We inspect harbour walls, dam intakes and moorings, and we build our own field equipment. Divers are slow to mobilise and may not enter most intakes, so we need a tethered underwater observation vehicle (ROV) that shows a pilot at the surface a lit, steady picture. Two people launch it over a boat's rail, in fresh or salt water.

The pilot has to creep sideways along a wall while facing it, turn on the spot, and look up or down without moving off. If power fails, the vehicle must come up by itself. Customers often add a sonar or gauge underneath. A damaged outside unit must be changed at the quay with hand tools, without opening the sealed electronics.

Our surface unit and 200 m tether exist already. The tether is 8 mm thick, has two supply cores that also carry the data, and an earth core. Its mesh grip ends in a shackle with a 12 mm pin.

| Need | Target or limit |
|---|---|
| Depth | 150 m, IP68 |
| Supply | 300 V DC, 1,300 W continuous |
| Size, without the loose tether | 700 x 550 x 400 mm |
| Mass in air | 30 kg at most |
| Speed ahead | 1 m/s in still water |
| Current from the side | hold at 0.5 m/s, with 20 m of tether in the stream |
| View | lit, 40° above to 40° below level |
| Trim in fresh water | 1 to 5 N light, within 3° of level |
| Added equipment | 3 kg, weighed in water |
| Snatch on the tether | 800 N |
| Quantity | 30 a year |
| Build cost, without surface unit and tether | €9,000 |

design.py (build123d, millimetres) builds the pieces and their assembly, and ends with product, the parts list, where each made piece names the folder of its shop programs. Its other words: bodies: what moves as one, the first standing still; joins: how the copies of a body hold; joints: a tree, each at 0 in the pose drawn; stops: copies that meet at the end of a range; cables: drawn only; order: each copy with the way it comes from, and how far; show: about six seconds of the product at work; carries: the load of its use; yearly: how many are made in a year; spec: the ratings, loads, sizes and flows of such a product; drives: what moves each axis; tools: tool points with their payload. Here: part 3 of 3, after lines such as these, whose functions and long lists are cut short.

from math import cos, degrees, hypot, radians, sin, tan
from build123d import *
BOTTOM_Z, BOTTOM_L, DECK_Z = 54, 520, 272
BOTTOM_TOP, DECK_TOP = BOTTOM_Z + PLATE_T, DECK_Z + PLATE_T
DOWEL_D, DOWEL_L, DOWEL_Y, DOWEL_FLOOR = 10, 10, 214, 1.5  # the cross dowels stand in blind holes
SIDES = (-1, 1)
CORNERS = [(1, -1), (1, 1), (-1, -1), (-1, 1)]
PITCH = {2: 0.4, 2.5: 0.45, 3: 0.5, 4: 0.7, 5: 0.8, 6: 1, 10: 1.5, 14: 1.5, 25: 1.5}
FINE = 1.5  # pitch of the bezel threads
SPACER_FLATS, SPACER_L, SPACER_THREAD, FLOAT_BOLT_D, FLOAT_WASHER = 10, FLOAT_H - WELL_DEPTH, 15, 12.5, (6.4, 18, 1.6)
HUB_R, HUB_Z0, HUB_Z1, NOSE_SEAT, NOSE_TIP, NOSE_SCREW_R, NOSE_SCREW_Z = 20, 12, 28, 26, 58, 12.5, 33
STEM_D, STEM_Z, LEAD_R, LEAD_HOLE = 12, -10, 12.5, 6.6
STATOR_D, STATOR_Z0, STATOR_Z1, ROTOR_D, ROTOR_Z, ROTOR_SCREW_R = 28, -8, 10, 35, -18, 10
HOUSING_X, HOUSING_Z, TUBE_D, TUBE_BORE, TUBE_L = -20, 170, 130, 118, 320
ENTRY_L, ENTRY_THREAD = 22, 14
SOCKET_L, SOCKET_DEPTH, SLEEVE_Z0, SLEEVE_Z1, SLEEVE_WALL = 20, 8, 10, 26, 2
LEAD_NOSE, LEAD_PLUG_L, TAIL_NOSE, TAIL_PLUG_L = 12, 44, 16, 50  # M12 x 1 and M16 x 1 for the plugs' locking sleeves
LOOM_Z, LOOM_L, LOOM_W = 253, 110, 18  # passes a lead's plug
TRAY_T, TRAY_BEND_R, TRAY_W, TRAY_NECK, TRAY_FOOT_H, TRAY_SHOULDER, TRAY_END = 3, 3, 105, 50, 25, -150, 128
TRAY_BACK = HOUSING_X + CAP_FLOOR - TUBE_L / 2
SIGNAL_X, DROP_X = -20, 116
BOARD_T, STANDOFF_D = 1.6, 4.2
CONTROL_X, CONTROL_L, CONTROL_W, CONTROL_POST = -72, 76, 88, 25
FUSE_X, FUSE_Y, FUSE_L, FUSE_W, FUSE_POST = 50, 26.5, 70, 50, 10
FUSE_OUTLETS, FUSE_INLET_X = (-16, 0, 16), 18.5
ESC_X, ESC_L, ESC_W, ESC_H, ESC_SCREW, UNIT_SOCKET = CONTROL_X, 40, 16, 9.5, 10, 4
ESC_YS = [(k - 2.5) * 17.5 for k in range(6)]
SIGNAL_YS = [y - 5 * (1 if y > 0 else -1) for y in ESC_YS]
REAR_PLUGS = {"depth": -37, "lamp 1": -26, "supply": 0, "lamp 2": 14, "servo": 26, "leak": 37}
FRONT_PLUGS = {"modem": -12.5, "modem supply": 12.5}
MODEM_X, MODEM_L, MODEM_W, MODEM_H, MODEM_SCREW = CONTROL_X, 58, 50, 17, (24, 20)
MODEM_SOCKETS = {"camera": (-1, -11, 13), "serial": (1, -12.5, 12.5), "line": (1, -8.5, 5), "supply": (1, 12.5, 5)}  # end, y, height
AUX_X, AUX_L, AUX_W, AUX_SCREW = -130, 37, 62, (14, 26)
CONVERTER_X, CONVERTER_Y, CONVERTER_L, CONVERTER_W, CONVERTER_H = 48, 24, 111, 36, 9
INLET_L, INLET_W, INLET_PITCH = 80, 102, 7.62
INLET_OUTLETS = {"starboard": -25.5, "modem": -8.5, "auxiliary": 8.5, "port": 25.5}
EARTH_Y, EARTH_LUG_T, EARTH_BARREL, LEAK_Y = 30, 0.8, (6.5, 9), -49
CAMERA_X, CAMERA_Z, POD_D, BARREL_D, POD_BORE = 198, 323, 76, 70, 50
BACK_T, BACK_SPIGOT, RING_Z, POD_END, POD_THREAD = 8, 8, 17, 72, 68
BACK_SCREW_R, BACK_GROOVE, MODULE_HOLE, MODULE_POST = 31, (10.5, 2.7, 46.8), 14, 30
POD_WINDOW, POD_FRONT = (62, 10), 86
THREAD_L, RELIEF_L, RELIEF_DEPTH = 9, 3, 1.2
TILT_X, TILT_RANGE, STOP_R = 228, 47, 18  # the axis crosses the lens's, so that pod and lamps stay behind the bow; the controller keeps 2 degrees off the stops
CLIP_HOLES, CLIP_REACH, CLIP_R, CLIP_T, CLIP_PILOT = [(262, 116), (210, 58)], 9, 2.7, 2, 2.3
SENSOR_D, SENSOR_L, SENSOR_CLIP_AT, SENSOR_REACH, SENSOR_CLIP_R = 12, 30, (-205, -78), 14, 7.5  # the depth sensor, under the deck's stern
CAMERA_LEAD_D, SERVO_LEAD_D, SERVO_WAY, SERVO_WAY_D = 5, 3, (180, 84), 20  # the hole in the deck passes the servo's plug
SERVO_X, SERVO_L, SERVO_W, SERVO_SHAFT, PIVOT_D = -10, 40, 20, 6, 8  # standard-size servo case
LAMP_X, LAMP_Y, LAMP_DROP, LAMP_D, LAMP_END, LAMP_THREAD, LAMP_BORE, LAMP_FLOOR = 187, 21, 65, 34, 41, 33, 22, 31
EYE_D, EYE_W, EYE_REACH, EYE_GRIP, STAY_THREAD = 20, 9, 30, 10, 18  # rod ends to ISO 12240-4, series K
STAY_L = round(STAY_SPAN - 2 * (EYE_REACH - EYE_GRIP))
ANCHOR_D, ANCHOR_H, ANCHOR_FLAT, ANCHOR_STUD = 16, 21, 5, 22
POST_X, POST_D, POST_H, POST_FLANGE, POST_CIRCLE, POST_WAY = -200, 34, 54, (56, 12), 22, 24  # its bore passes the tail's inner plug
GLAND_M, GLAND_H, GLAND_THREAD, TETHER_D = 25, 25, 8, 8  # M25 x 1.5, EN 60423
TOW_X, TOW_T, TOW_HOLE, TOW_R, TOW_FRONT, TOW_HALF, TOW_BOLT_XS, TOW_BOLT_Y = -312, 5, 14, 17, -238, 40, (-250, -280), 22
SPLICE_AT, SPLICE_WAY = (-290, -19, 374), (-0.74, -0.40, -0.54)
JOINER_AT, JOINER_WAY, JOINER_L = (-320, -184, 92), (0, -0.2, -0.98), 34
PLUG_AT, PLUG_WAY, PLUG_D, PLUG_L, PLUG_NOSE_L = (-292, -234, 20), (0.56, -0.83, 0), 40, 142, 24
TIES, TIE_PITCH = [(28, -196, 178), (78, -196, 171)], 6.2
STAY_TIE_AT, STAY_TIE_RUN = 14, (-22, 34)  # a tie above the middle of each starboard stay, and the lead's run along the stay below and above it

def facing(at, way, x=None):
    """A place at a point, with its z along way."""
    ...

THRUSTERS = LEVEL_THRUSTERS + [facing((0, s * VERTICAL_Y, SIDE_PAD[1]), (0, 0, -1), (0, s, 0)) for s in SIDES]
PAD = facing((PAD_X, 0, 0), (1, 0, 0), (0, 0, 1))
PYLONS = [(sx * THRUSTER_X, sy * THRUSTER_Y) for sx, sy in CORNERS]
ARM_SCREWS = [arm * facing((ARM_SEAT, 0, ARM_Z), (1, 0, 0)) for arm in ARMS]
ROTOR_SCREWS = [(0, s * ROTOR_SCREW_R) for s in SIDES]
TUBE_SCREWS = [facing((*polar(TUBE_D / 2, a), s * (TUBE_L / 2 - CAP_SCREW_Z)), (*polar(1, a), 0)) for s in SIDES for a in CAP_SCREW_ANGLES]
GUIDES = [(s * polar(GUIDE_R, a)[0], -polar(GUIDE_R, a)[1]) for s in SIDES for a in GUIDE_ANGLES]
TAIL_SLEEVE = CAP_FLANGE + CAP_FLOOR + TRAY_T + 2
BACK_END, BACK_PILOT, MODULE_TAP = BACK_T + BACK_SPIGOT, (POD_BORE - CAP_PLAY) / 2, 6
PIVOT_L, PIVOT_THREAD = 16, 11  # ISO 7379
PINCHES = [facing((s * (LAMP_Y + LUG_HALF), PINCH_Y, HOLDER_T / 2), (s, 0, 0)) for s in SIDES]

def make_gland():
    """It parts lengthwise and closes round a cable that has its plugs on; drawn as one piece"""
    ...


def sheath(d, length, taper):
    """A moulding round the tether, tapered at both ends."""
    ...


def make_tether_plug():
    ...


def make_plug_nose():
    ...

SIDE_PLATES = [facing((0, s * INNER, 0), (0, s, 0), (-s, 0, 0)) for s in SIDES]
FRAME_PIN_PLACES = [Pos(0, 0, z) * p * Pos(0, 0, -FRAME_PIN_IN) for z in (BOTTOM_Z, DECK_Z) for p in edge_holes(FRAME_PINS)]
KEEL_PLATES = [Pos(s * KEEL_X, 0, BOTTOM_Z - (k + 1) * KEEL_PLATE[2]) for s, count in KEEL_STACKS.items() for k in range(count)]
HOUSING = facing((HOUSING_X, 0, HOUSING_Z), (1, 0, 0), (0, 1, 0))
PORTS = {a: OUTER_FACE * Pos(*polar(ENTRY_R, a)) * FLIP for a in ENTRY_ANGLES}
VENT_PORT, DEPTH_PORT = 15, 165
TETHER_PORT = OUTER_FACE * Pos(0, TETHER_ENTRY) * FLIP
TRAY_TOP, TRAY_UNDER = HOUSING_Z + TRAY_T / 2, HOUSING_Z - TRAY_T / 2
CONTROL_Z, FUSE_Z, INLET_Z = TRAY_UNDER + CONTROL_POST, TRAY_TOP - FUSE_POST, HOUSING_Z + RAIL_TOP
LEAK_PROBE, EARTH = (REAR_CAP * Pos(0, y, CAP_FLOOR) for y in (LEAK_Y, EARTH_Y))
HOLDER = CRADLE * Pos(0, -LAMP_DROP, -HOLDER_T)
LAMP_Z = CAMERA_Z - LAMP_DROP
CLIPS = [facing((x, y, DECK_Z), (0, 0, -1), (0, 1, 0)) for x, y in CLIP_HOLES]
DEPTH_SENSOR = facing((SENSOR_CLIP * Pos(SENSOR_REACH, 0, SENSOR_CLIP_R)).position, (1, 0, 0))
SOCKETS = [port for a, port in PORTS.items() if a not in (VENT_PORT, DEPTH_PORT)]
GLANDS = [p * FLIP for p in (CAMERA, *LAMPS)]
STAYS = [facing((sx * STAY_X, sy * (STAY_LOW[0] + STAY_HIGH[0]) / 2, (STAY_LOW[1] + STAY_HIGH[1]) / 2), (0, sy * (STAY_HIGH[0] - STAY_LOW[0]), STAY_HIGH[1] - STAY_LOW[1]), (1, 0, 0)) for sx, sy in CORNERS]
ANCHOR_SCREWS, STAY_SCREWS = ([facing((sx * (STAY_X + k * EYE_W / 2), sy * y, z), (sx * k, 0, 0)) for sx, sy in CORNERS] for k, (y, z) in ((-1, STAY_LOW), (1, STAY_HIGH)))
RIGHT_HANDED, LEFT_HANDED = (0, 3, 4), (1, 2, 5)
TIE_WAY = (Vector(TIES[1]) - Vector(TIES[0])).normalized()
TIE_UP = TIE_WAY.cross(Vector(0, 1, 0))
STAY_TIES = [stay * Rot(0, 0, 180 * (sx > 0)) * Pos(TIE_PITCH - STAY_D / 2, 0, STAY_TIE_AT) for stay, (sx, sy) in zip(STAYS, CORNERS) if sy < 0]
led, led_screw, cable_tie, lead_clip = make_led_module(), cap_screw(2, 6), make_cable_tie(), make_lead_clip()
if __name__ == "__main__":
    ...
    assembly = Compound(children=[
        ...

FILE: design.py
        Pos(POST_X, 0, DECK_TOP + POST_H) * make_gland(),  # Tether gland-1
        facing(SPLICE_AT, SPLICE_WAY) * sheath(21, 34, 10),  # Tether splice-1
        facing(JOINER_AT, JOINER_WAY) * sheath(24, JOINER_L, 7),  # Tether joiner-1
        facing(PLUG_AT, PLUG_WAY) * make_tether_plug(),  # Tether plug-1
        facing(PLUG_AT, PLUG_WAY) * Pos(0, 0, PLUG_L) * make_plug_nose(),  # Plug nose-1
        *[p * cable_tie for p in [facing(at, TIE_WAY, TIE_UP) for at in TIES] + STAY_TIES],  # Cable tie
    ])

# ================================================================ product
HDPE, ACETAL, NYLON, ALLOY, STEEL, ACRYLIC = "HDPE", "acetal (POM)", "PA12", "aluminium 6061-T6", "stainless steel 316", "acrylic"
BLACK, ANODISED, BRIGHT = "#1d1b1c plastic", "#2c2a2e anodised", "stainless steel"


def made(name, material, finish, **more):
    return {name: {"folder": name.lower().replace(" ", "_"), "material": material, "finish": finish, **more}}


def fastener(size):
    return {"bought": size, "material": STEEL, "finish": BRIGHT}


def seal(size):
    return {"bought": "ORING " + size, "material": "rubber NBR", "finish": "black rubber"}


def unit(name, material, finish, grams, *threads):
    return {"bought": name, "material": material, "finish": finish, "grams": grams, **({"threads": list(threads)} if threads else {})}


def thread(male, d, start, end, pitch=None):
    on_axis = lambda p: list(p) if isinstance(p, tuple) else [0, 0, p]
    return {"male": male, "d": d, "pitch": pitch or PITCH[d], "from": on_axis(start), "to": on_axis(end)}


MOTOR = "flooded brushless outrunner motor 3518, 24 V 200 W, potted windings"
SERVO_UNIT = "underwater servo 5 V 2.9 N m, 2 A at stall, 250:1 with potentiometer, 200 m"
PLUG_UNIT = "wet-mate tether plug with moulded boot and locking sleeve, 600 V 10 A"
PIECES = {
    **made("Bottom plate", HDPE, BLACK), **made("Side plate", HDPE, BLACK), **made("Deck", HDPE, BLACK), **made("Skid", HDPE, BLACK),
    **made("Float", "foam", "#ffa90a paint"),
    **made("Corner weight", STEEL, "black paint"), **made("Keel plate", STEEL, "black paint"), **made("Tow eye", STEEL, BRIGHT),
    **made("Stay anchor", STEEL, BRIGHT, threads=[thread(True, 6, -ANCHOR_STUD, -6)]),
    **made("Stay rod", STEEL, BRIGHT, threads=[thread(True, 6, s * STAY_L / 2, s * (STAY_L / 2 - STAY_THREAD)) for s in SIDES]),
    **made("Duct", ACETAL, "#2e2e33 plastic"), **made("Motor base", NYLON, BLACK), **made("Nose cone", NYLON, BLACK),
    **made("Right propeller", NYLON, BLACK), **made("Left propeller", NYLON, BLACK),
    **made("Bush", ACETAL, "white plastic"), **made("Shaft", STEEL, BRIGHT), **made("Collar", STEEL, BRIGHT), **made("Pylon", ACETAL, BLACK),
    **made("Saddle", ACETAL, BLACK), **made("Strap", ACETAL, BLACK),
    **made("Housing tube", ALLOY, ANODISED), **made("Rear cap", ALLOY, ANODISED), **made("Front cap", ALLOY, ANODISED),
    **made("Tray", "aluminium 5052-H32", "aluminium"), **made("Heat rail", ALLOY, "aluminium"),
    **made("Inlet board", "FR4", "green plastic"), **made("Control board", "FR4", "green plastic"), **made("Fuse board", "FR4", "green plastic"),
    **made("Camera body", ALLOY, ANODISED, threads=[thread(True, POD_THREAD, POD_END, POD_END - THREAD_L, FINE)]),
    **made("Camera bezel", ALLOY, ANODISED, threads=[thread(False, POD_THREAD, POD_END - THREAD_L - 2, POD_END - 1, FINE)]),
    **made("Camera back", ALLOY, ANODISED), **made("Camera window", ACRYLIC, "clear"), **made("Cradle", ALLOY, ANODISED),
    **made("Servo cheek", ACETAL, BLACK), **made("Pivot cheek", ACETAL, BLACK),
    **made("Lamp body", ALLOY, ANODISED, threads=[thread(True, LAMP_THREAD, LAMP_END, LAMP_END - THREAD_L, FINE)]),
    **made("Lamp bezel", ALLOY, ANODISED, threads=[thread(False, LAMP_THREAD, LAMP_END - THREAD_L - 2, LAMP_END - 1, FINE)]),
    **made("Lamp window", ACRYLIC, "clear"), **made("Lamp holder", ACETAL, BLACK),
    **made("Tether post", ACETAL, BLACK),
    **{name: fastener("ISO4762 " + size) for name, size in {
        "Frame screw": "M6x35", "Skid screw": "M6x40", "Float screw": "M6x12", "Weight screw": "M5x35", "Stay screw": "M6x25", "Hub screw": "M3x8", "Post screw": "M5x25",
        "Pylon screw": "M3x14", "Pylon bolt": "M5x20", "Pad screw": "M3x22", "Saddle screw": "M6x30", "Strap screw": "M6x30", "Anode screw": "M5x16", "Tray screw": "M4x10",
        "Board screw": "M3x8", "Controller screw": "M2.5x12", "Unit screw": "M3x12", "Back screw": "M3x16", "Module screw": "M2.5x6", "Pod screw": "M4x14",
        "Cheek screw": "M4x22", "Servo screw": "M3x16", "LED screw": "M2x6", "Pinch screw": "M4x20", "Holder screw": "M4x22",
        "Spacer screw": "M6x25", "Anchor screw": "M6x20", "Rail screw": "M3x8", "Earth screw": "M4x6", "Pod anode screw": "M4x16"}.items()},
    **{name: fastener(size) for name, size in {
        "Frame washer": "ISO7089 M6", "Skid washer": "ISO7089 M6", "Keel washer": "ISO7089 M6", "Anchor washer": "ISO7089 M6", "Saddle washer": "ISO7089 M6", "Weight washer": "ISO7089 M5", "Post washer": "ISO7089 M5",
        "Spacer washer": "ISO7089 M6", "Stay washer": "ISO7089 M6", "Pylon washer": "ISO7089 M5", "Pad washer": "ISO7089 M3", "Holder washer": "ISO7089 M4", "Cheek washer": "ISO7089 M4",
        "Anchor nut": "ISO7040 M6", "Skid nut": "ISO7040 M6", "Keel nut": "ISO7040 M6", "Tow nut": "ISO7040 M6", "Jam nut": "ISO4035 M6", "Keel bolt": "ISO4017 M6x40",
        "Arm screw": "TAPPING 2.9x9.5", "Clip screw": "TAPPING 2.9x9.5", "Nose screw": "TAPPING 2.9x13",
        "Collar screw": "ISO4026 M3x5", "Cradle screw": "ISO4026 M4x8", "Tube screw": "ISO10642 M4x10", "Tow screw": "ISO10642 M6x25",
        "Frame pin": "ISO2338 6x20", "Pad pin": "ISO2338 4x10", "Pylon pin": "ISO2338 4x10", "Stop pin": "ISO2338 4x10", "Pad insert": "INSERT M3x6",
        "Long standoff": "STANDOFF M3x25", "Short standoff": "STANDOFF M3x10"}.items()},
    "Float spacer": unit("hexagon spacer M6 x 60, female-female", STEEL, BRIGHT, 34, thread(False, 6, 0, SPACER_THREAD), thread(False, 6, SPACER_L, SPACER_L - SPACER_THREAD)),
    "Cap seal": seal("114x3.5"), "Entry seal": seal("11x1.5"), "Tether seal": seal("15x1.5"), "Back seal": seal("46x2"), "Window seal": seal("54x2"), "Lamp seal": seal("24x1.5"),
    "Float washer": unit("large washer ISO 7093 M6", STEEL, BRIGHT, 3),
    "Cross dowel": unit("cross dowel nut M6, 10 x 10", STEEL, BRIGHT, 4, thread(False, 6, (0, -DOWEL_D / 2, 0), (0, DOWEL_D / 2, 0))),
    "Rod end": unit("female rod end M6, ISO 12240-4", STEEL, BRIGHT, 25, thread(False, 6, EYE_REACH, EYE_REACH - EYE_GRIP - 4)),
    "Pivot screw": unit("shoulder screw ISO 7379 8 x 16, M6", STEEL, BRIGHT, 13, thread(True, 6, 0, -PIVOT_THREAD)),
    "Module spacer": unit("hexagon spacer M2.5 x 30, male-female", "brass C360", "brass", 3, thread(True, 2.5, 0, -5), thread(False, 2.5, MODULE_POST, MODULE_POST - 7)),
    "Stator": unit(MOTOR, "electrical steel M270-35A", "copper", 55),
    "Rotor": unit(MOTOR, "stainless steel 430", "dark grey paint", 58, *[thread(False, 3, (x, y, ROTOR_Z), (x, y, ROTOR_Z + 5)) for x, y in ROTOR_SCREWS]),
    "Tilt servo": unit(SERVO_UNIT, ALLOY, ANODISED, 85), "Servo shaft": unit(SERVO_UNIT, STEEL, BRIGHT, 5),
    "Penetrator": unit("compression cable penetrator M10, 300 m", ALLOY, ANODISED, 9, thread(True, 10, 0, -ENTRY_THREAD)),
    "Lead socket": unit("wet-mate bulkhead socket M10, 2 to 6 poles, 15 A on 3 poles, 300 m", ALLOY, ANODISED, 12, thread(True, 10, 0, -ENTRY_THREAD), thread(True, LEAD_NOSE, SOCKET_L, SLEEVE_Z0, 1)),
    "Lead plug": unit("wet-mate cable plug with locking sleeve, 2 to 6 poles, 15 A on 3 poles, 300 m", "rubber CR", "black rubber", 10, thread(False, LEAD_NOSE, SLEEVE_Z0, SOCKET_L, 1)),
    "Tail socket": unit("wet-mate bulkhead socket M14 x 1.5, 3 poles, 600 V 10 A, 300 m", ALLOY, ANODISED, 24, thread(True, 14, 0, -ENTRY_THREAD), thread(True, TAIL_NOSE, SOCKET_L, SLEEVE_Z0, 1)),
    "Tail plug": unit("wet-mate cable plug with locking sleeve, 3 poles, 600 V 10 A, 300 m", "rubber CR", "black rubber", 18, thread(False, TAIL_NOSE, SLEEVE_Z0, SOCKET_L, 1)),
    "Tether gland": unit("split cable gland M25 x 1.5 for 8 mm cable", STEEL, BRIGHT, 70, thread(True, GLAND_M, 0, -GLAND_THREAD)),
    "Vent plug": unit("vent and vacuum-test plug M10", STEEL, BRIGHT, 28, thread(True, 10, 0, -ENTRY_THREAD)),
    "Depth sensor": unit("submersible depth and temperature sensor 30 bar, 3.3 V I2C, 12 x 30, on a moulded lead", STEEL, BRIGHT, 20),
    "Leak probe": unit("self-adhesive leak sensor probe", "ABS", "blue plastic", 1),
    "Thermal pad": unit("self-adhesive thermal gap pad 3 mm, soft, 5 W/m K, with a slip film outside", "silicone", "grey rubber", 30),
    "Earth lug": unit("crimp ring terminal M4, 1.5 mm2, bent 90 degrees", "copper", "zinc", 1),
    "Anode": unit("zinc button anode 24 x 10", "zinc", "zinc", 30),
    "Pod anode": unit("zinc button anode 18 x 10", "zinc", "zinc", 17),
    "Speed controller": unit("reversible sensorless speed controller 24 V 30 A with a current limit, set to 12 A, on a heat spreader", ALLOY, "blue plastic", 16),
    "Converter": unit("isolated chassis-mount DC converter 200-420 V to 24 V 1000 W, constant-current limit 46 A", ALLOY, "aluminium", 150),
    "Auxiliary converter": unit("isolated chassis-mount DC converter 200-420 V to 24 V 100 W, constant-current limit 5 A", ALLOY, "aluminium", 70),
    "Modem": unit("power-line tether modem with a serial port and a 12 V powered Ethernet port, 24 V 6 W", "ABS V0", "dark grey plastic", 55),
    "Camera module": unit("1080p Ethernet camera module with lens, 12 V 2 W", "FR4", "#33423c plastic", 22),
    "LED module": unit("LED module with lens and a driver that folds back above 60 C, 24 V 12 W", ALLOY, "white plastic", 6),
    "Tether splice": unit("moulded cable splice", "rubber CR", "black rubber", 9),
    "Tether joiner": unit("moulded in-line cable joint", "rubber CR", "grey plastic", 20),
    "Tether plug": unit(PLUG_UNIT, "rubber CR", "#2b3540 rubber", 110), "Plug nose": unit(PLUG_UNIT, "brass C360", "brass", 25),
    "Lead clip": unit("P-clip for 3 mm cable", "PA6", BLACK, 1),
    "Sensor clip": unit("P-clip for 12 mm", "PA6", BLACK, 2),
    "Cable tie": unit("cable tie 4.8 mm", "PA6", "white plastic", 1),
}


def copies(name, *numbers):
    return [f"{name}-{n}" for n in numbers]


def batch(name, size, k=0):
    """The k-th run of size copies."""
    return copies(name, *range(k * size + 1, (k + 1) * size + 1))


def xyz(v):
    return [round(c, 4) for c in Vector(v)]


def axis_of(place, sign=1):
    return xyz(place.z_axis.direction * sign)


PROPELLERS = {k: f"{hand} propeller-{n + 1}" for hand, ks in (("Right", RIGHT_HANDED), ("Left", LEFT_HANDED)) for n, k in enumerate(ks)}

THRUSTER_NAMES = [f"{end} {side}" for end in ("bow", "stern", "vertical") for side in ("starboard", "port")]
POD = ["Camera body-1", "Camera back-1", "Back seal-1", *batch("Back screw", 6), *batch("Module spacer", 4), "Camera module-1", *batch("Module screw", 4), "Window seal-1",
       "Camera window-1", "Camera bezel-1", "Pod anode-1", "Pod anode screw-1", *batch("Penetrator", 3), *copies("Entry seal", 11, 12, 13),
       "Cradle-1", *batch("Pod screw", 2), "Cradle screw-1", "Pivot screw-1", "Stop pin-1", "Servo shaft-1", "Lamp holder-1", *batch("LED screw", 4),
       *[copy for name in ("Holder washer", "Holder screw", "Pinch screw", "Lamp body", "LED module", "Lamp seal", "Lamp window", "Lamp bezel") for copy in batch(name, 2)]]


# ---------------------------------------------------------------- cables
TURN_X, SERVO_LANE, LAMP_LANE, CAMERA_LANE, OVERHEAD = -254, (46, 248), 28, -11, HOUSING_Z + 50
LEAD_PORTS = {"servo": 45, "lamp 2": 75, "camera": 105, "lamp 1": 135}
THRUSTER_GUIDES = [2, 2, 0, 0, 1, 1]
THRUSTER_PORTS = [270 + SIDES[k % 2] * (75 - 30 * guide) for k, guide in enumerate(THRUSTER_GUIDES)]
ESC_Z, PLUG_Z = TRAY_UNDER - ESC_H / 2, CONTROL_Z + BOARD_T + 2.4


def run(corners, r, body="frame"):
    """Points and headings along straight runs that are joined by bends of radius r, or the largest that fits."""
    p = [Vector(c) for c in corners]
    ways = [(b - a).normalized() for a, b in zip(p, p[1:])]
    spread = [0, *(tan(radians(u.get_angle(v)) / 2) for u, v in zip(ways, ways[1:])), 0]
    room = [(b - a).length / max(s + t, 1e-9) for a, b, s, t in zip(p, p[1:], spread, spread[1:])]
    points = [(p[0], ways[0])]
    for k, (u, v) in enumerate(zip(ways, ways[1:]), 1):
        radius = min(r, room[k - 1], room[k])
        reach = radius * spread[k]
        middle = p[k] + (v - u).normalized() * (hypot(radius, reach) - radius)
        points += [(p[k] - u * reach, u), *[(middle, (u + v).normalized())] * (spread[k] > 0.3), (p[k] + v * reach, v)]
    points.append((p[-1], ways[-1]))
    return [[body, xyz(at), xyz(way)] for k, (at, way) in enumerate(points) if k == 0 or (at - points[k - 1][0]).length > 0.5]


def jog(a, b, straight=0):
    """Corners of an S between two points that both head along x."""
    way = 1 if b[0] > a[0] else -1
    length, step = abs(b[0] - a[0]) - straight, hypot(b[1] - a[1], b[2] - a[2])
    reach = (length ** 2 + step ** 2) / (4 * length)
    return [(a[0] + way * reach, *a[1:]), (b[0] - way * (reach + straight), *b[1:]), b]


def cable(d, corners, finish="black rubber", r=None):
    return {"d": d, "finish": finish, "through": run(corners, r or 3.4 * d)}


def to_plug(angle):
    """Corners from behind the rear cap to the back of a lead's plug."""
    end = (PORTS[angle] * Pos(0, 0, LEAD_PLUG_L)).position
    return [(TURN_X, end.Y, end.Z), end]


def from_socket(d, angle, end, straight=0, finish="black rubber"):
    """From the inner end of a fitting in the rear cap to a socket in the housing."""
    start = (PORTS[angle] * Pos(0, 0, -ENTRY_THREAD)).position
    return cable(d, [start, *jog((TRAY_BACK, start.Y, start.Z), end, straight)], finish, 40)


def tilting(d, on_head, on_frame, r):
    """A lead from the tilting head; it hangs free as far as the front saddle."""
    return {"d": d, "finish": "black rubber", "through": run(on_head, r, "camera") + run(on_frame, r)}


def thruster_lead(k):
    side, guide = SIDES[k % 2], THRUSTER_GUIDES[k]
    y, z = GUIDES[3 * (k % 2) + guide]
    z += HOUSING_Z
    start, out = ((THRUSTERS[k] * Pos(-LEAD_R, 0, h)).position for h in (STATOR_Z1, NOSE_TIP + (22 if k > 3 else 8)))
    if k == 0:  # the spare length is folded and tied; the loop is opened to the lead's least radius
        aft, fore = (Vector(t) for t in TIES)
        low, high = (TIE_UP * s * TIE_PITCH / 2 for s in SIDES)
        # The fold is strung between the two starboard stays, out of the propellers' reach
        fore_stay, aft_stay = ([(tie * Pos(TIE_PITCH / 2, 0, along)).position for along in STAY_TIE_RUN] for tie in STAY_TIES)
        loop = [aft + low - TIE_WAY * 12, *aft_stay, aft + high - TIE_WAY * 12]
        way = [fore + low + TIE_WAY * 14, *loop, aft + high, fore + high, fore + high + TIE_WAY * 32, *fore_stay, (64, -92, 184), (64, -60, z), (64, y, z)]
    else:
        way = [[(62, out.Y, out.Z), (62, side * 100, z), (62, y, z)], [(-66, out.Y, out.Z), (-50, side * 110, z), (-50, y, z)], [(0, side * 90, z), (0, y, z)]][k // 2]
    return cable(6, [start, out, *way, (TURN_X, y, z), *to_plug(THRUSTER_PORTS[k])], r=20)


def tether():
    """The tail between the housing's plug and the plug that the tether is mated to. It bears no pull."""
    splice, joiner, plug = ((Vector(at), Vector(way).normalized()) for at, way in ((SPLICE_AT, SPLICE_WAY), (JOINER_AT, JOINER_WAY), (PLUG_AT, PLUG_WAY)))
    start, r = (TETHER_PORT * Pos(0, 0, TAIL_PLUG_L)).position, 26
    turn_x, back_z = start.X - r - 2, start.Z + 2 * r
    return cable(TETHER_D, [start, (turn_x, 0, start.Z), (turn_x, 0, back_z), (POST_X, 0, back_z), (POST_X, 0, DECK_TOP + POST_H + GLAND_H + r), splice[0] - splice[1] * 27,
                            splice[0] + splice[1] * 32, (-325, -149, 185), joiner[0] - joiner[1] * 30, joiner[0] + joiner[1] * 43, plug[0] - plug[1] * 10, plug[0]], r=r)


def rear_plug(name):
    return CONTROL_X - CONTROL_L / 2, REAR_PLUGS[name], PLUG_Z


def modem_plug(name):
    end, y, z = MODEM_SOCKETS[name]
    return MODEM_X + end * (MODEM_L / 2 - UNIT_SOCKET), y, TRAY_TOP + z


def lamp_lead(k):
    s = SIDES[k]
    at = lambda x, y: (x, s * y, LAMP_Z)
    return tilting(4, [at(LAMP_X + LAMP_FLOOR, LAMP_Y), at(LAMP_X - ENTRY_L - 4, LAMP_Y)],
                   [at(140, 45), at(140, 88), at(112, 88), at(112, LAMP_LANE), at(TURN_X, LAMP_LANE), *to_plug(LEAD_PORTS[f"lamp {k + 1}"])], 14)


def servo_lead():
    """Down through the deck and forward; its spare length hangs under the port bow between two clips, out of the propeller's reach."""
    (x, y), (fore, aft) = SERVO_WAY, ((clip * Pos(CLIP_REACH, 0, CLIP_R)).position for clip in CLIPS)
    return cable(SERVO_LEAD_D, [(TILT_X + SERVO_X - SERVO_L / 2, y, CAMERA_Z), (x, y, CAMERA_Z), (x, y, 260), (210, y, 260), (240, fore.Y, fore.Z), (283, fore.Y, fore.Z), (283, 118, 235),
                                (270, 58, 235), aft + (12, 0, 0), aft - (12, 0, 0), (150, *SERVO_LANE), (TURN_X, *SERVO_LANE), *to_plug(LEAD_PORTS["servo"])], r=14)


def depth_lead():
    start = (DEPTH_SENSOR * Pos(0, 0, -SENSOR_L / 2)).position
    return cable(4, [start, (TURN_X, start.Y, start.Z), *to_plug(DEPTH_PORT)])


def camera_lead():
    """It lies in an S behind the pod, down in the float's notch."""
    return tilting(CAMERA_LEAD_D, [(CAMERA_X + BACK_END + MODULE_POST - 6, 0, CAMERA_Z), (CAMERA_X - ENTRY_L - 4, 0, CAMERA_Z)],
                   [(125, 0, CAMERA_Z), (108, 0, CAMERA_Z), (108, 0, 287), (150, 0, 287), (150, CAMERA_LANE, LOOM_Z), (TURN_X, CAMERA_LANE, LOOM_Z), *to_plug(LEAD_PORTS["camera"])], 17)


def supply_leads():
    """300 V from the tail's socket to the inlet board and on to the converters and the modem; earth to the cap."""
    start, lug = (TETHER_PORT * Pos(0, 0, -TAIL_SLEEVE)).position, (EARTH * Pos(0, *EARTH_BARREL)).position
    plug_z, converter_z, top = INLET_Z + BOARD_T + 4, TRAY_TOP + CONVERTER_H - 3, TRAY_TOP + CONVERTER_H
    rear, front, converter_rear = CONVERTER_X - INLET_L / 2 + UNIT_SOCKET, CONVERTER_X + INLET_L / 2, CONVERTER_X - CONVERTER_L / 2
    leads = [cable(2.8, [start + (0, 0, 3), (lug.X + 10, 0, start.Z + 3), (lug.X + 10, 0, lug.Z), lug], "green rubber")]
    for s, colour in zip(SIDES, ("blue rubber", "brown rubber")):
        y, pole = s * 3, s * INLET_PITCH / 2
        leads.append(cable(2.8, [start + (0, y, 0), (start.X + 12, y, start.Z), (start.X + 12, y, OVERHEAD), (front + 20, pole, OVERHEAD), (front + 20, pole, plug_z), (front - UNIT_SOCKET, pole, plug_z)], colour))
    for name in ("starboard", "port"):
        y = INLET_OUTLETS[name]
        leads.append(cable(3, [(rear, y, plug_z), (converter_rear - 11, y, plug_z), (converter_rear - 11, y, converter_z), (converter_rear, y, converter_z)], "orange rubber"))
    start = (rear, INLET_OUTLETS["modem"], plug_z)
    leads.append(cable(2.5, [start, *jog(start, modem_plug("line"), UNIT_SOCKET + 2)], "orange rubber", 40))
    start = (rear, INLET_OUTLETS["auxiliary"], plug_z)
    over_modem = (CONTROL_X + CONTROL_L / 2 + 4, start[1], TRAY_TOP + MODEM_H + 1.5)
    leads.append(cable(2.5, [start, *jog(start, over_modem)[:2], (AUX_X + 8, *over_modem[1:]), (AUX_X + 8, start[1], top)], "orange rubber"))
    x, y, z = rear_plug("supply")
    return [*leads, cable(2.5, [(AUX_X - 4, y, top), (AUX_X - 4, y, z), (x + UNIT_SOCKET, y, z)], "red rubber")]


def inner_leads():
    esc_rear, esc_front = (ESC_X + s * (ESC_L / 2 - UNIT_SOCKET) for s in SIDES)
    board_front, socket_z, converter_z = CONTROL_X + CONTROL_L / 2, FUSE_Z - BOARD_T - 2.5, TRAY_TOP + CONVERTER_H - 3
    outlets = [s * FUSE_Y + y for s in SIDES for y in FUSE_OUTLETS]
    leads = [from_socket(5, angle, (esc_rear, SIDES[k % 2] * abs(ESC_YS[guide]), ESC_Z), UNIT_SOCKET + 2) for k, (angle, guide) in enumerate(zip(THRUSTER_PORTS, THRUSTER_GUIDES))]
    leads += [from_socket(3, LEAD_PORTS[name], rear_plug(name)) for name in ("lamp 1", "lamp 2", "servo")]
    leads += [from_socket(4, LEAD_PORTS["camera"], modem_plug("camera"), 18), from_socket(2.5, DEPTH_PORT, rear_plug("depth"), finish="blue rubber")]
    for y, signal, outlet in zip(ESC_YS, SIGNAL_YS, outlets):
        start = (esc_front, y + (y - signal) * 0.6, ESC_Z)
        leads.append(cable(4, [start, *jog((esc_front + UNIT_SOCKET, *start[1:]), (FUSE_X - FUSE_L / 2, outlet, socket_z))], "red rubber", 40))
        leads.append(cable(2, [(esc_front, signal, ESC_Z), (SIGNAL_X, signal, ESC_Z), (SIGNAL_X, signal, PLUG_Z), (board_front, signal, PLUG_Z)], "white rubber", 10))
    for s in SIDES:
        for dy, colour in ((3.6, "red rubber"), (-3.6, "black rubber")):
            y, z = s * FUSE_Y + dy, socket_z - 1.5
            leads.append(cable(4, [(CONVERTER_X + CONVERTER_L / 2, y, converter_z), (DROP_X + 1, y, converter_z), (DROP_X + 1, y, z - 3), (FUSE_X + FUSE_L / 2 + 4, y, z - 3), (FUSE_X + FUSE_INLET_X + 4, y, z)], colour))
    for name, socket, colour in (("modem", "serial", "blue rubber"), ("modem supply", "supply", "red rubber")):
        y, end = FRONT_PLUGS[name], modem_plug(socket)
        leads.append(cable(2, [(board_front, y, PLUG_Z), (board_front + 10, y, PLUG_Z), (board_front + 10, *end[1:]), end], colour))
    start, end, neck_x = (LEAK_PROBE * Pos(0, 0, 4)).position, rear_plug("leak"), TRAY_SHOULDER - 7
    return [*leads, cable(1.5, [start, (neck_x, start.Y, start.Z), (neck_x, start.Y, 156), (neck_x, 33, 156), (neck_x, *end[1:]), end], "white rubber", 8)]


# ---------------------------------------------------------------- order of assembly
X, Y, Z, BACK, RIGHT, BELOW = [1, 0, 0], [0, 1, 0], [0, 0, 1], [-1, 0, 0], [0, -1, 0], [0, 0, -1]


def put(names, way=None, travel=30):
    return {"put": [names] if isinstance(names, str) else names, **({"from": way, "travel": travel} if way else {})}


def each(names, places, travel=30, sign=1):
    return [put(name, axis_of(place, sign), travel) for name, place in zip(names, places)]


def group(name, *steps):
    return {"group": name, "steps": list(steps)}


def stretched(name):
    return {"put": [name], "in_place": "opened"}


def fitting(name, seal_name, place):
    return [put(seal_name, axis_of(place), 10), put(name, axis_of(place), 25)]


def thruster_steps(k):
    t, n = THRUSTERS[k], k + 1
    nose, tail, pad = axis_of(t), axis_of(t, -1), axis_of(t * PAD)
    pylon = [put(f"Pylon-{n}", pad, 15), put(batch("Pylon screw", 4, k), pad, 50), put(f"Pylon pin-{n}", pad, 15)] * (k < len(PYLONS))
    return [group(f"rotor {n}", put(f"Rotor-{n}"), put(f"Shaft-{n}", tail, 60)),
            group(f"duct {n}", put(f"Duct-{n}"), put(batch("Pad insert", 4, k), pad, 15), put(f"Pad pin-{n}", pad, 15)),
            group(f"thruster {n}", put(f"Motor base-{n}"), put(f"Bush-{2 * n - 1}", nose, 15), put(f"Stator-{n}", tail, 30), put(f"Bush-{2 * n}", tail, 15),
                  put(f"@rotor {n}", tail, 55), put(f"Collar-{n}", nose, 15), put(f"Collar screw-{n}", pad, 20), put(PROPELLERS[k], tail, 35), put(batch("Hub screw", 2, k), tail, 30),
                  put(f"Nose cone-{n}", nose, 20), put(batch("Nose screw", 2, k), nose, 40), put(f"@duct {n}", tail, 80),
                  *each(batch("Arm screw", 4, k), [t * p for p in ARM_SCREWS], 20), *pylon)]


def lamp_steps(k):
    n = k + 1
    return group(f"lamp {n}", put(f"Lamp body-{n}"), *fitting(f"Penetrator-{1 + n}", f"Entry seal-{11 + n}", GLANDS[n]), put(f"LED module-{n}", X, 20), put(batch("LED screw", 2, k), X, 25),
                 put(f"Lamp seal-{n}", X, 10), put(f"Lamp window-{n}", X, 15), put(f"Lamp bezel-{n}", X, 25))


def stay_steps(k):
    up, down = axis_of(STAYS[k]), axis_of(STAYS[k], -1)
    return group(f"stay {k + 1}", put(f"Stay rod-{k + 1}"), *[put(f"{name}-{2 * k + n}", way, 25) for name in ("Jam nut", "Rod end") for n, way in ((1, down), (2, up))])


def side_steps(k):
    way, inward = axis_of(SIDE_PLATES[k]), axis_of(SIDE_PLATES[k], -1)
    return [group(f"side {k + 1}", put(f"Side plate-{k + 1}"), put(f"@thruster {5 + k}", axis_of(SIDE_PLATES[k], -1), 20), put(batch("Pad washer", 4, k), way, 10), put(batch("Pad screw", 4, k), way, 30)),
            put(f"@side {k + 1}", way, 130), put(batch("Frame washer", 9, k), way, 10), put(batch("Frame screw", 9, k), way, 45),
            put(f"Skid-{k + 1}", BELOW, 60), put(batch("Skid washer", 2, k), way, 10), put(batch("Skid screw", 2, k), way, 50),
            put(batch("Skid washer", 2, k + 2), inward, 20), put(batch("Skid nut", 2, k), inward, 15)]


ORDER = [
    *[step for k in range(6) for step in thruster_steps(k)],
    group("tray", put("Tray-1"), put(batch("Long standoff", 4), BELOW, 35), put(batch("Short standoff", 8), Z, 20),
          put(batch("Heat rail", 2), Z), put(batch("Rail screw", 6), BELOW, 15), put("Thermal pad-1", RIGHT, 10), put("Thermal pad-2", Y, 10)),
    group("electronics", put("Rear cap-1"), stretched("Cap seal-1"), stretched("Cap seal-2"),
          *[step for k in range(10) for step in fitting(f"Lead socket-{k + 1}", f"Entry seal-{k + 1}", SOCKETS[k])],
          *fitting("Lead socket-11", "Entry seal-15", PORTS[DEPTH_PORT]), *fitting("Tail socket-1", "Tether seal-1", TETHER_PORT),
          put("Anode-1", BACK), put("Anode screw-1", BACK), put("Leak probe-1", X), put("Earth lug-1", X), put("Earth screw-1", X), put("@tray", X, 30), put(batch("Tray screw", 2), X, 15),
          put(batch("Speed controller", 6), BELOW), put(batch("Controller screw", 12), BELOW), put([*batch("Converter", 2), "Modem-1", "Auxiliary converter-1"], Z), put(batch("Unit screw", 12), Z),
          put(["Control board-1", "Inlet board-1"], Z), put(batch("Board screw", 4) + batch("Board screw", 4, 3), Z), put(batch("Fuse board", 2), BELOW), put(copies("Board screw", *range(5, 13)), BELOW)),
    group("front cap", put("Front cap-1"), stretched("Cap seal-3"), stretched("Cap seal-4"), put("Anode-2", X), put("Anode screw-2", X)),
    group("housing", put("Housing tube-1"), put("@electronics", BACK, TUBE_L), put("@front cap", X, 35),
          *each(batch("Tube screw", 6), [HOUSING * p for p in TUBE_SCREWS], 20), *fitting("Vent plug-1", "Entry seal-14", PORTS[VENT_PORT])),
    group("camera back", put("Camera back-1"), stretched("Back seal-1"), *fitting("Penetrator-1", "Entry seal-11", GLANDS[0]), put(batch("Module spacer", 4), X, 15),
          put("Camera module-1", X), put(batch("Module screw", 4), X), put("Pod anode-1", BACK), put("Pod anode screw-1", BACK)),
    group("pod", put("Camera body-1"), put("@camera back", BACK, 70), put(batch("Back screw", 6), BACK), put("Window seal-1", X, 10), put("Camera window-1", X, 15), put("Camera bezel-1", X)),
    group("tilt drive", put("Servo cheek-1"), put(["Tilt servo-1", "Servo shaft-1"], Y, 35), put(batch("Servo screw", 4), Y, 45)),
    lamp_steps(0), lamp_steps(1), *[stay_steps(k) for k in range(4)],
    group("lamps", put("Lamp holder-1"), put("@lamp 1", X, 60), put("@lamp 2", X, 60), *each(batch("Pinch screw", 2), [HOLDER * p for p in PINCHES], 25)),
    group("tilt head", put("Cradle-1"), put("Stop pin-1", RIGHT, 15), put("@pod", Z, 60), put(batch("Pod screw", 2), BELOW, 20),
          put("@lamps", BACK, 70), put(batch("Holder washer", 2), BACK, 10), put(batch("Holder screw", 2), BACK),
          put("@tilt drive", Y, 20), put("Cradle screw-1", Z, 15), put("Pivot cheek-1", RIGHT, 20), put("Pivot screw-1", RIGHT)),
    group("deck", put("Deck-1"), *each(batch("Frame pin", 4, 1), FRAME_PIN_PLACES[4:], 20),
          put(batch("Float spacer", 4), Z), put(batch("Spacer washer", 4), BELOW), put(batch("Spacer screw", 4), BELOW, 35),
          put("Tether post-1", Z), put(batch("Post washer", 3), BELOW), put(batch("Post screw", 3), BELOW),
          put("Tow eye-1", BELOW), put(batch("Tow screw", 4), Z), put(batch("Tow nut", 4), BELOW),
          put(batch("Saddle", 2), BELOW), put(batch("Saddle washer", 4), Z), put(batch("Saddle screw", 4), Z, 40),
          put("@housing", BELOW, 100), put(batch("Strap", 2), BELOW, 80), put(batch("Strap screw", 4), BELOW, 40),
          *each(batch("Stay washer", 4), STAY_SCREWS, 10), *[put(f"@stay {k + 1}", [sx, 0, 0], 20) for k, (sx, sy) in enumerate(CORNERS)], *each(batch("Stay screw", 4), STAY_SCREWS),
          *[step for k in range(4) for step in (put(f"@thruster {k + 1}", BELOW, 15), put(batch("Pylon washer", 3, k), Z, 10), put(batch("Pylon bolt", 3, k), Z))],
          put("@tilt head", Z, 70), put(batch("Cheek washer", 4), BELOW, 10), put(batch("Cheek screw", 4), BELOW), put(batch("Lead clip", 2), BELOW, 10), put(batch("Clip screw", 2), BELOW, 15),
          put("Sensor clip-1", BELOW, 10), put("Clip screw-3", BELOW, 15), put("Depth sensor-1", BACK, 35)),
    put("Bottom plate-1"), *each(batch("Frame pin", 4), FRAME_PIN_PLACES, 20),
    *[put(f"Keel plate-{k + 1}", BELOW, 5) for k in range(len(KEEL_PLATES))], put(batch("Keel bolt", 6), BELOW, 45), put(batch("Keel washer", 6), Z), put(batch("Keel nut", 6), Z),
    put(batch("Corner weight", 4), Z), put(batch("Weight washer", 12), BELOW), put(batch("Weight screw", 12), BELOW, 45),
    put(batch("Stay anchor", 4), Z), put(batch("Anchor washer", 4), BELOW), put(batch("Anchor nut", 4), BELOW), put(batch("Cross dowel", 10), Z),
    put("@deck", Z, 100), *each(batch("Anchor screw", 4), ANCHOR_SCREWS),
    put(copies("Cross dowel", *range(11, 19)), Z, 15),
    *side_steps(0), *side_steps(1),
    # Each lead has its plug moulded on once its unit is built; it is laid through the saddles' slots or into the straps' guides, and plugged in from outside.
    put(batch("Lead plug", 11), BACK, 15), put("Tail plug-1", BACK, 15), put("Tether gland-1", Z, 15),
    put("Float-1", Z, 100), put(batch("Float washer", 4), Z), put(batch("Float screw", 4), Z),
    {"put": ["Tether splice-1", "Tether joiner-1"], "in_place": "threaded"}, put(["Tether plug-1", "Plug nose-1"], Z), {"put": batch("Cable tie", 4), "in_place": "tied"},
]

product = {
    "name": "Underwater observation ROV",
    "yearly": 30,
    "pieces": PIECES,
    "bodies": {"frame": ["Bottom plate-1"], "camera": POD,
               **{f"{name} rotor": [*(f"{piece}-{k + 1}" for piece in ("Rotor", "Shaft", "Collar", "Collar screw")), PROPELLERS[k], *batch("Hub screw", 2, k)] for k, name in enumerate(THRUSTER_NAMES)}},
    "joins": [*[[bush, f"Motor base-{k + 1}", "press"] for k in range(6) for bush in batch("Bush", 2, k)],
              *[[f"Shaft-{n}", f"Rotor-{n}", "press"] for n in range(1, 7)],
              *[[f"Stator-{n}", f"Motor base-{n}", "glue"] for n in range(1, 7)],
              *[[post, "Tray-1", "press"] for post in batch("Long standoff", 4) + batch("Short standoff", 8)],
              *[[f"Strap-{n}", "Housing tube-1", "clamp"] for n in (1, 2)],
              *[["Lamp holder-1", f"Lamp body-{n}", "clamp"] for n in (1, 2)],
              ["Sensor clip-1", "Depth sensor-1", "clamp"],
              *[[f"Thermal pad-{n}", f"Heat rail-{n}", "glue"] for n in (1, 2)],
              *[[part, f"Duct-{k + 1}", "press"] for k in range(6) for part in (*batch("Pad insert", 4, k), f"Pad pin-{k + 1}")],
              *[[f"Pylon pin-{n}", f"Pylon-{n}", "press"] for n in range(1, 5)],
              *[[pin, plate, "press"] for k, plate in enumerate(("Bottom plate-1", "Deck-1")) for pin in batch("Frame pin", 4, k)],
              ["Cable tie-3", "Stay rod-1", "tie"], ["Cable tie-4", "Stay rod-3", "tie"],
              ["Stop pin-1", "Cradle-1", "press"], ["Leak probe-1", "Rear cap-1", "glue"]],
    "joints": [{"name": "camera tilt", "type": "hinge", "on": "frame", "moves": "camera", "at": [TILT_X, 0, CAMERA_Z], "axis": RIGHT, "range": [-TILT_RANGE, TILT_RANGE]},
               *[{"name": name, "type": "hinge", "on": "frame", "moves": f"{name} rotor", "at": xyz(t.position), "axis": axis_of(t)} for name, t in zip(THRUSTER_NAMES, THRUSTERS)]],
    "stops": [{"joint": "camera tilt", "at": s * TILT_RANGE, "between": ["Stop pin-1", "Pivot cheek-1"]} for s in SIDES],
    "drives": [{"joint": "camera tilt", "by": ["Tilt servo-1", "Servo shaft-1"], "rated": 1, "peak": 2.9, "speed": 60, "brake": False},
               *[{"joint": name, "by": [f"Stator-{k + 1}", f"Rotor-{k + 1}"], "rated": 0.5, "peak": 0.7, "speed": 18000, "brake": False} for k, name in enumerate(THRUSTER_NAMES)]],
    # A payload is bolted to the four holes amidships, in place of the same weight of corner weights and of keel plates, taken off bow and stern alike.
    "tools": [{"on": "Bottom plate-1", "at": [0, 0, BOTTOM_Z], "payload_kg": 3}, {"on": "Camera window-1", "at": [CAMERA_X + POD_FRONT, 0, CAMERA_Z], "payload_kg": 0}],
    "carries": [{"on": ["Bottom plate-1"], "newtons": 30}],
    # Rail 300 V DC, 4.3 A rated and 6.4 A peak: surface unit, tether, tether plug, tail, tail plug and socket, a brown and a blue core, inlet board (10 A fuse, varistor).
    #   The modem's coupler is tapped off there ahead of two chokes, which keep the converters' capacitors from shorting its carrier; an orange two-core lead goes to each.
    #   The stop button and its contactor are in the surface unit and cut this rail, and with it every drive. The rail is isolated, and an insulation monitor there trips it.
    #   The surface unit and the tether's 200 m, with the mesh grip that is shackled to the tow eye, are left out: the cables end at the tether plug.
    # Earth: the tail's third core, green, to a lug with a screw of its own in the rear cap. Caps, tube and anodes meet at bare threads and screw seats, as do pod, cradle and their anode.
    # Rails 24 V, 42 A, starboard and port, for the thrusters alone: each converter, a red and a black 6 mm2 wire, its fuse board (3 x 15 A blade fuses in holders).
    #   Three thrusters take 25.5 A rated and 36 A peak. Into a short the converter gives 46 A, three times a fuse's rating.
    # Thrusters, 8.5 A rated and 12 A peak: fuse board, red two-core lead, speed controller, three-core lead, lead socket and plug, three-core lead, stator.
    #   Pulses of 1.1 to 1.9 ms reach each speed controller from the control board by a white lead. No brakes, no encoders.
    #   The control board holds the six to 1,170 W in sum by its commands, which keeps the 300 V rail under 1,300 W unless a propeller is fouled.
    # Rail 24 V, 4 A, for all else, 1.9 A at most: auxiliary converter, red lead, control board. There each lamp, the servo's supply and the modem have a fuse of their own in a holder.
    #   Modem and 3.3 V rail lie behind a diode and 1000 uF, which carry them for 30 ms, three times as long as such a fuse takes to open.
    # Lamps, 24 V 0.5 A each: switched on the control board, two-core leads. Modem, 24 V 0.25 A: red lead from the control board.
    # Rail 5 V, 3 A, on the control board: tilt servo, 2 A at stall, three-core lead.
    # Rail 3.3 V, 0.5 A, on the control board: controller, attitude sensor, compass, depth sensor, leak probe.
    #   The depth sensor has a bus of its own and 100 ohms in its supply, so that a cut lead can't pull the rail down.
    # Camera: 12 V and Ethernet from the modem in one lead. A blue serial lead joins modem and control board.
    # On the control board only leads of one pin-out share a plug: the six pulse leads, and the two lamps'.
    "cables": [tether(), *[thruster_lead(k) for k in range(6)], lamp_lead(0), lamp_lead(1), servo_lead(), depth_lead(), camera_lead(), *supply_leads(), *inner_leads()],
    "order": ORDER,
    "show": [{"light": True, "seconds": 0.5},
             {"move": {"vertical starboard": 1080, "vertical port": -1080, "camera tilt": -40}, "seconds": 1.6},
             {"move": {"bow starboard": -1440, "bow port": 1440, "stern starboard": -1440, "stern port": 1440, "camera tilt": 0}, "seconds": 1.8},
             {"move": {"bow starboard": -2160, "bow port": 720, "stern starboard": -2160, "stern port": 720, "camera tilt": 40}, "seconds": 1.4},
             {"move": {"vertical starboard": 0, "vertical port": 0, "camera tilt": 0}, "seconds": 1.2}],
    "spec": {"grams": 25700, "volts": 300, "watts": 1300, "ip": 68,
             "loads": [{"on": "Tow eye-1", "newtons": 800, "way": [-0.98, 0, 0.2], "at": [TOW_X, 0, DECK_Z]},  # a snatch of three times its weight as it hangs from the tether
                       {"in": "Housing tube-1", "bar": 16}]},  # 150 m deep, which presses from outside
}
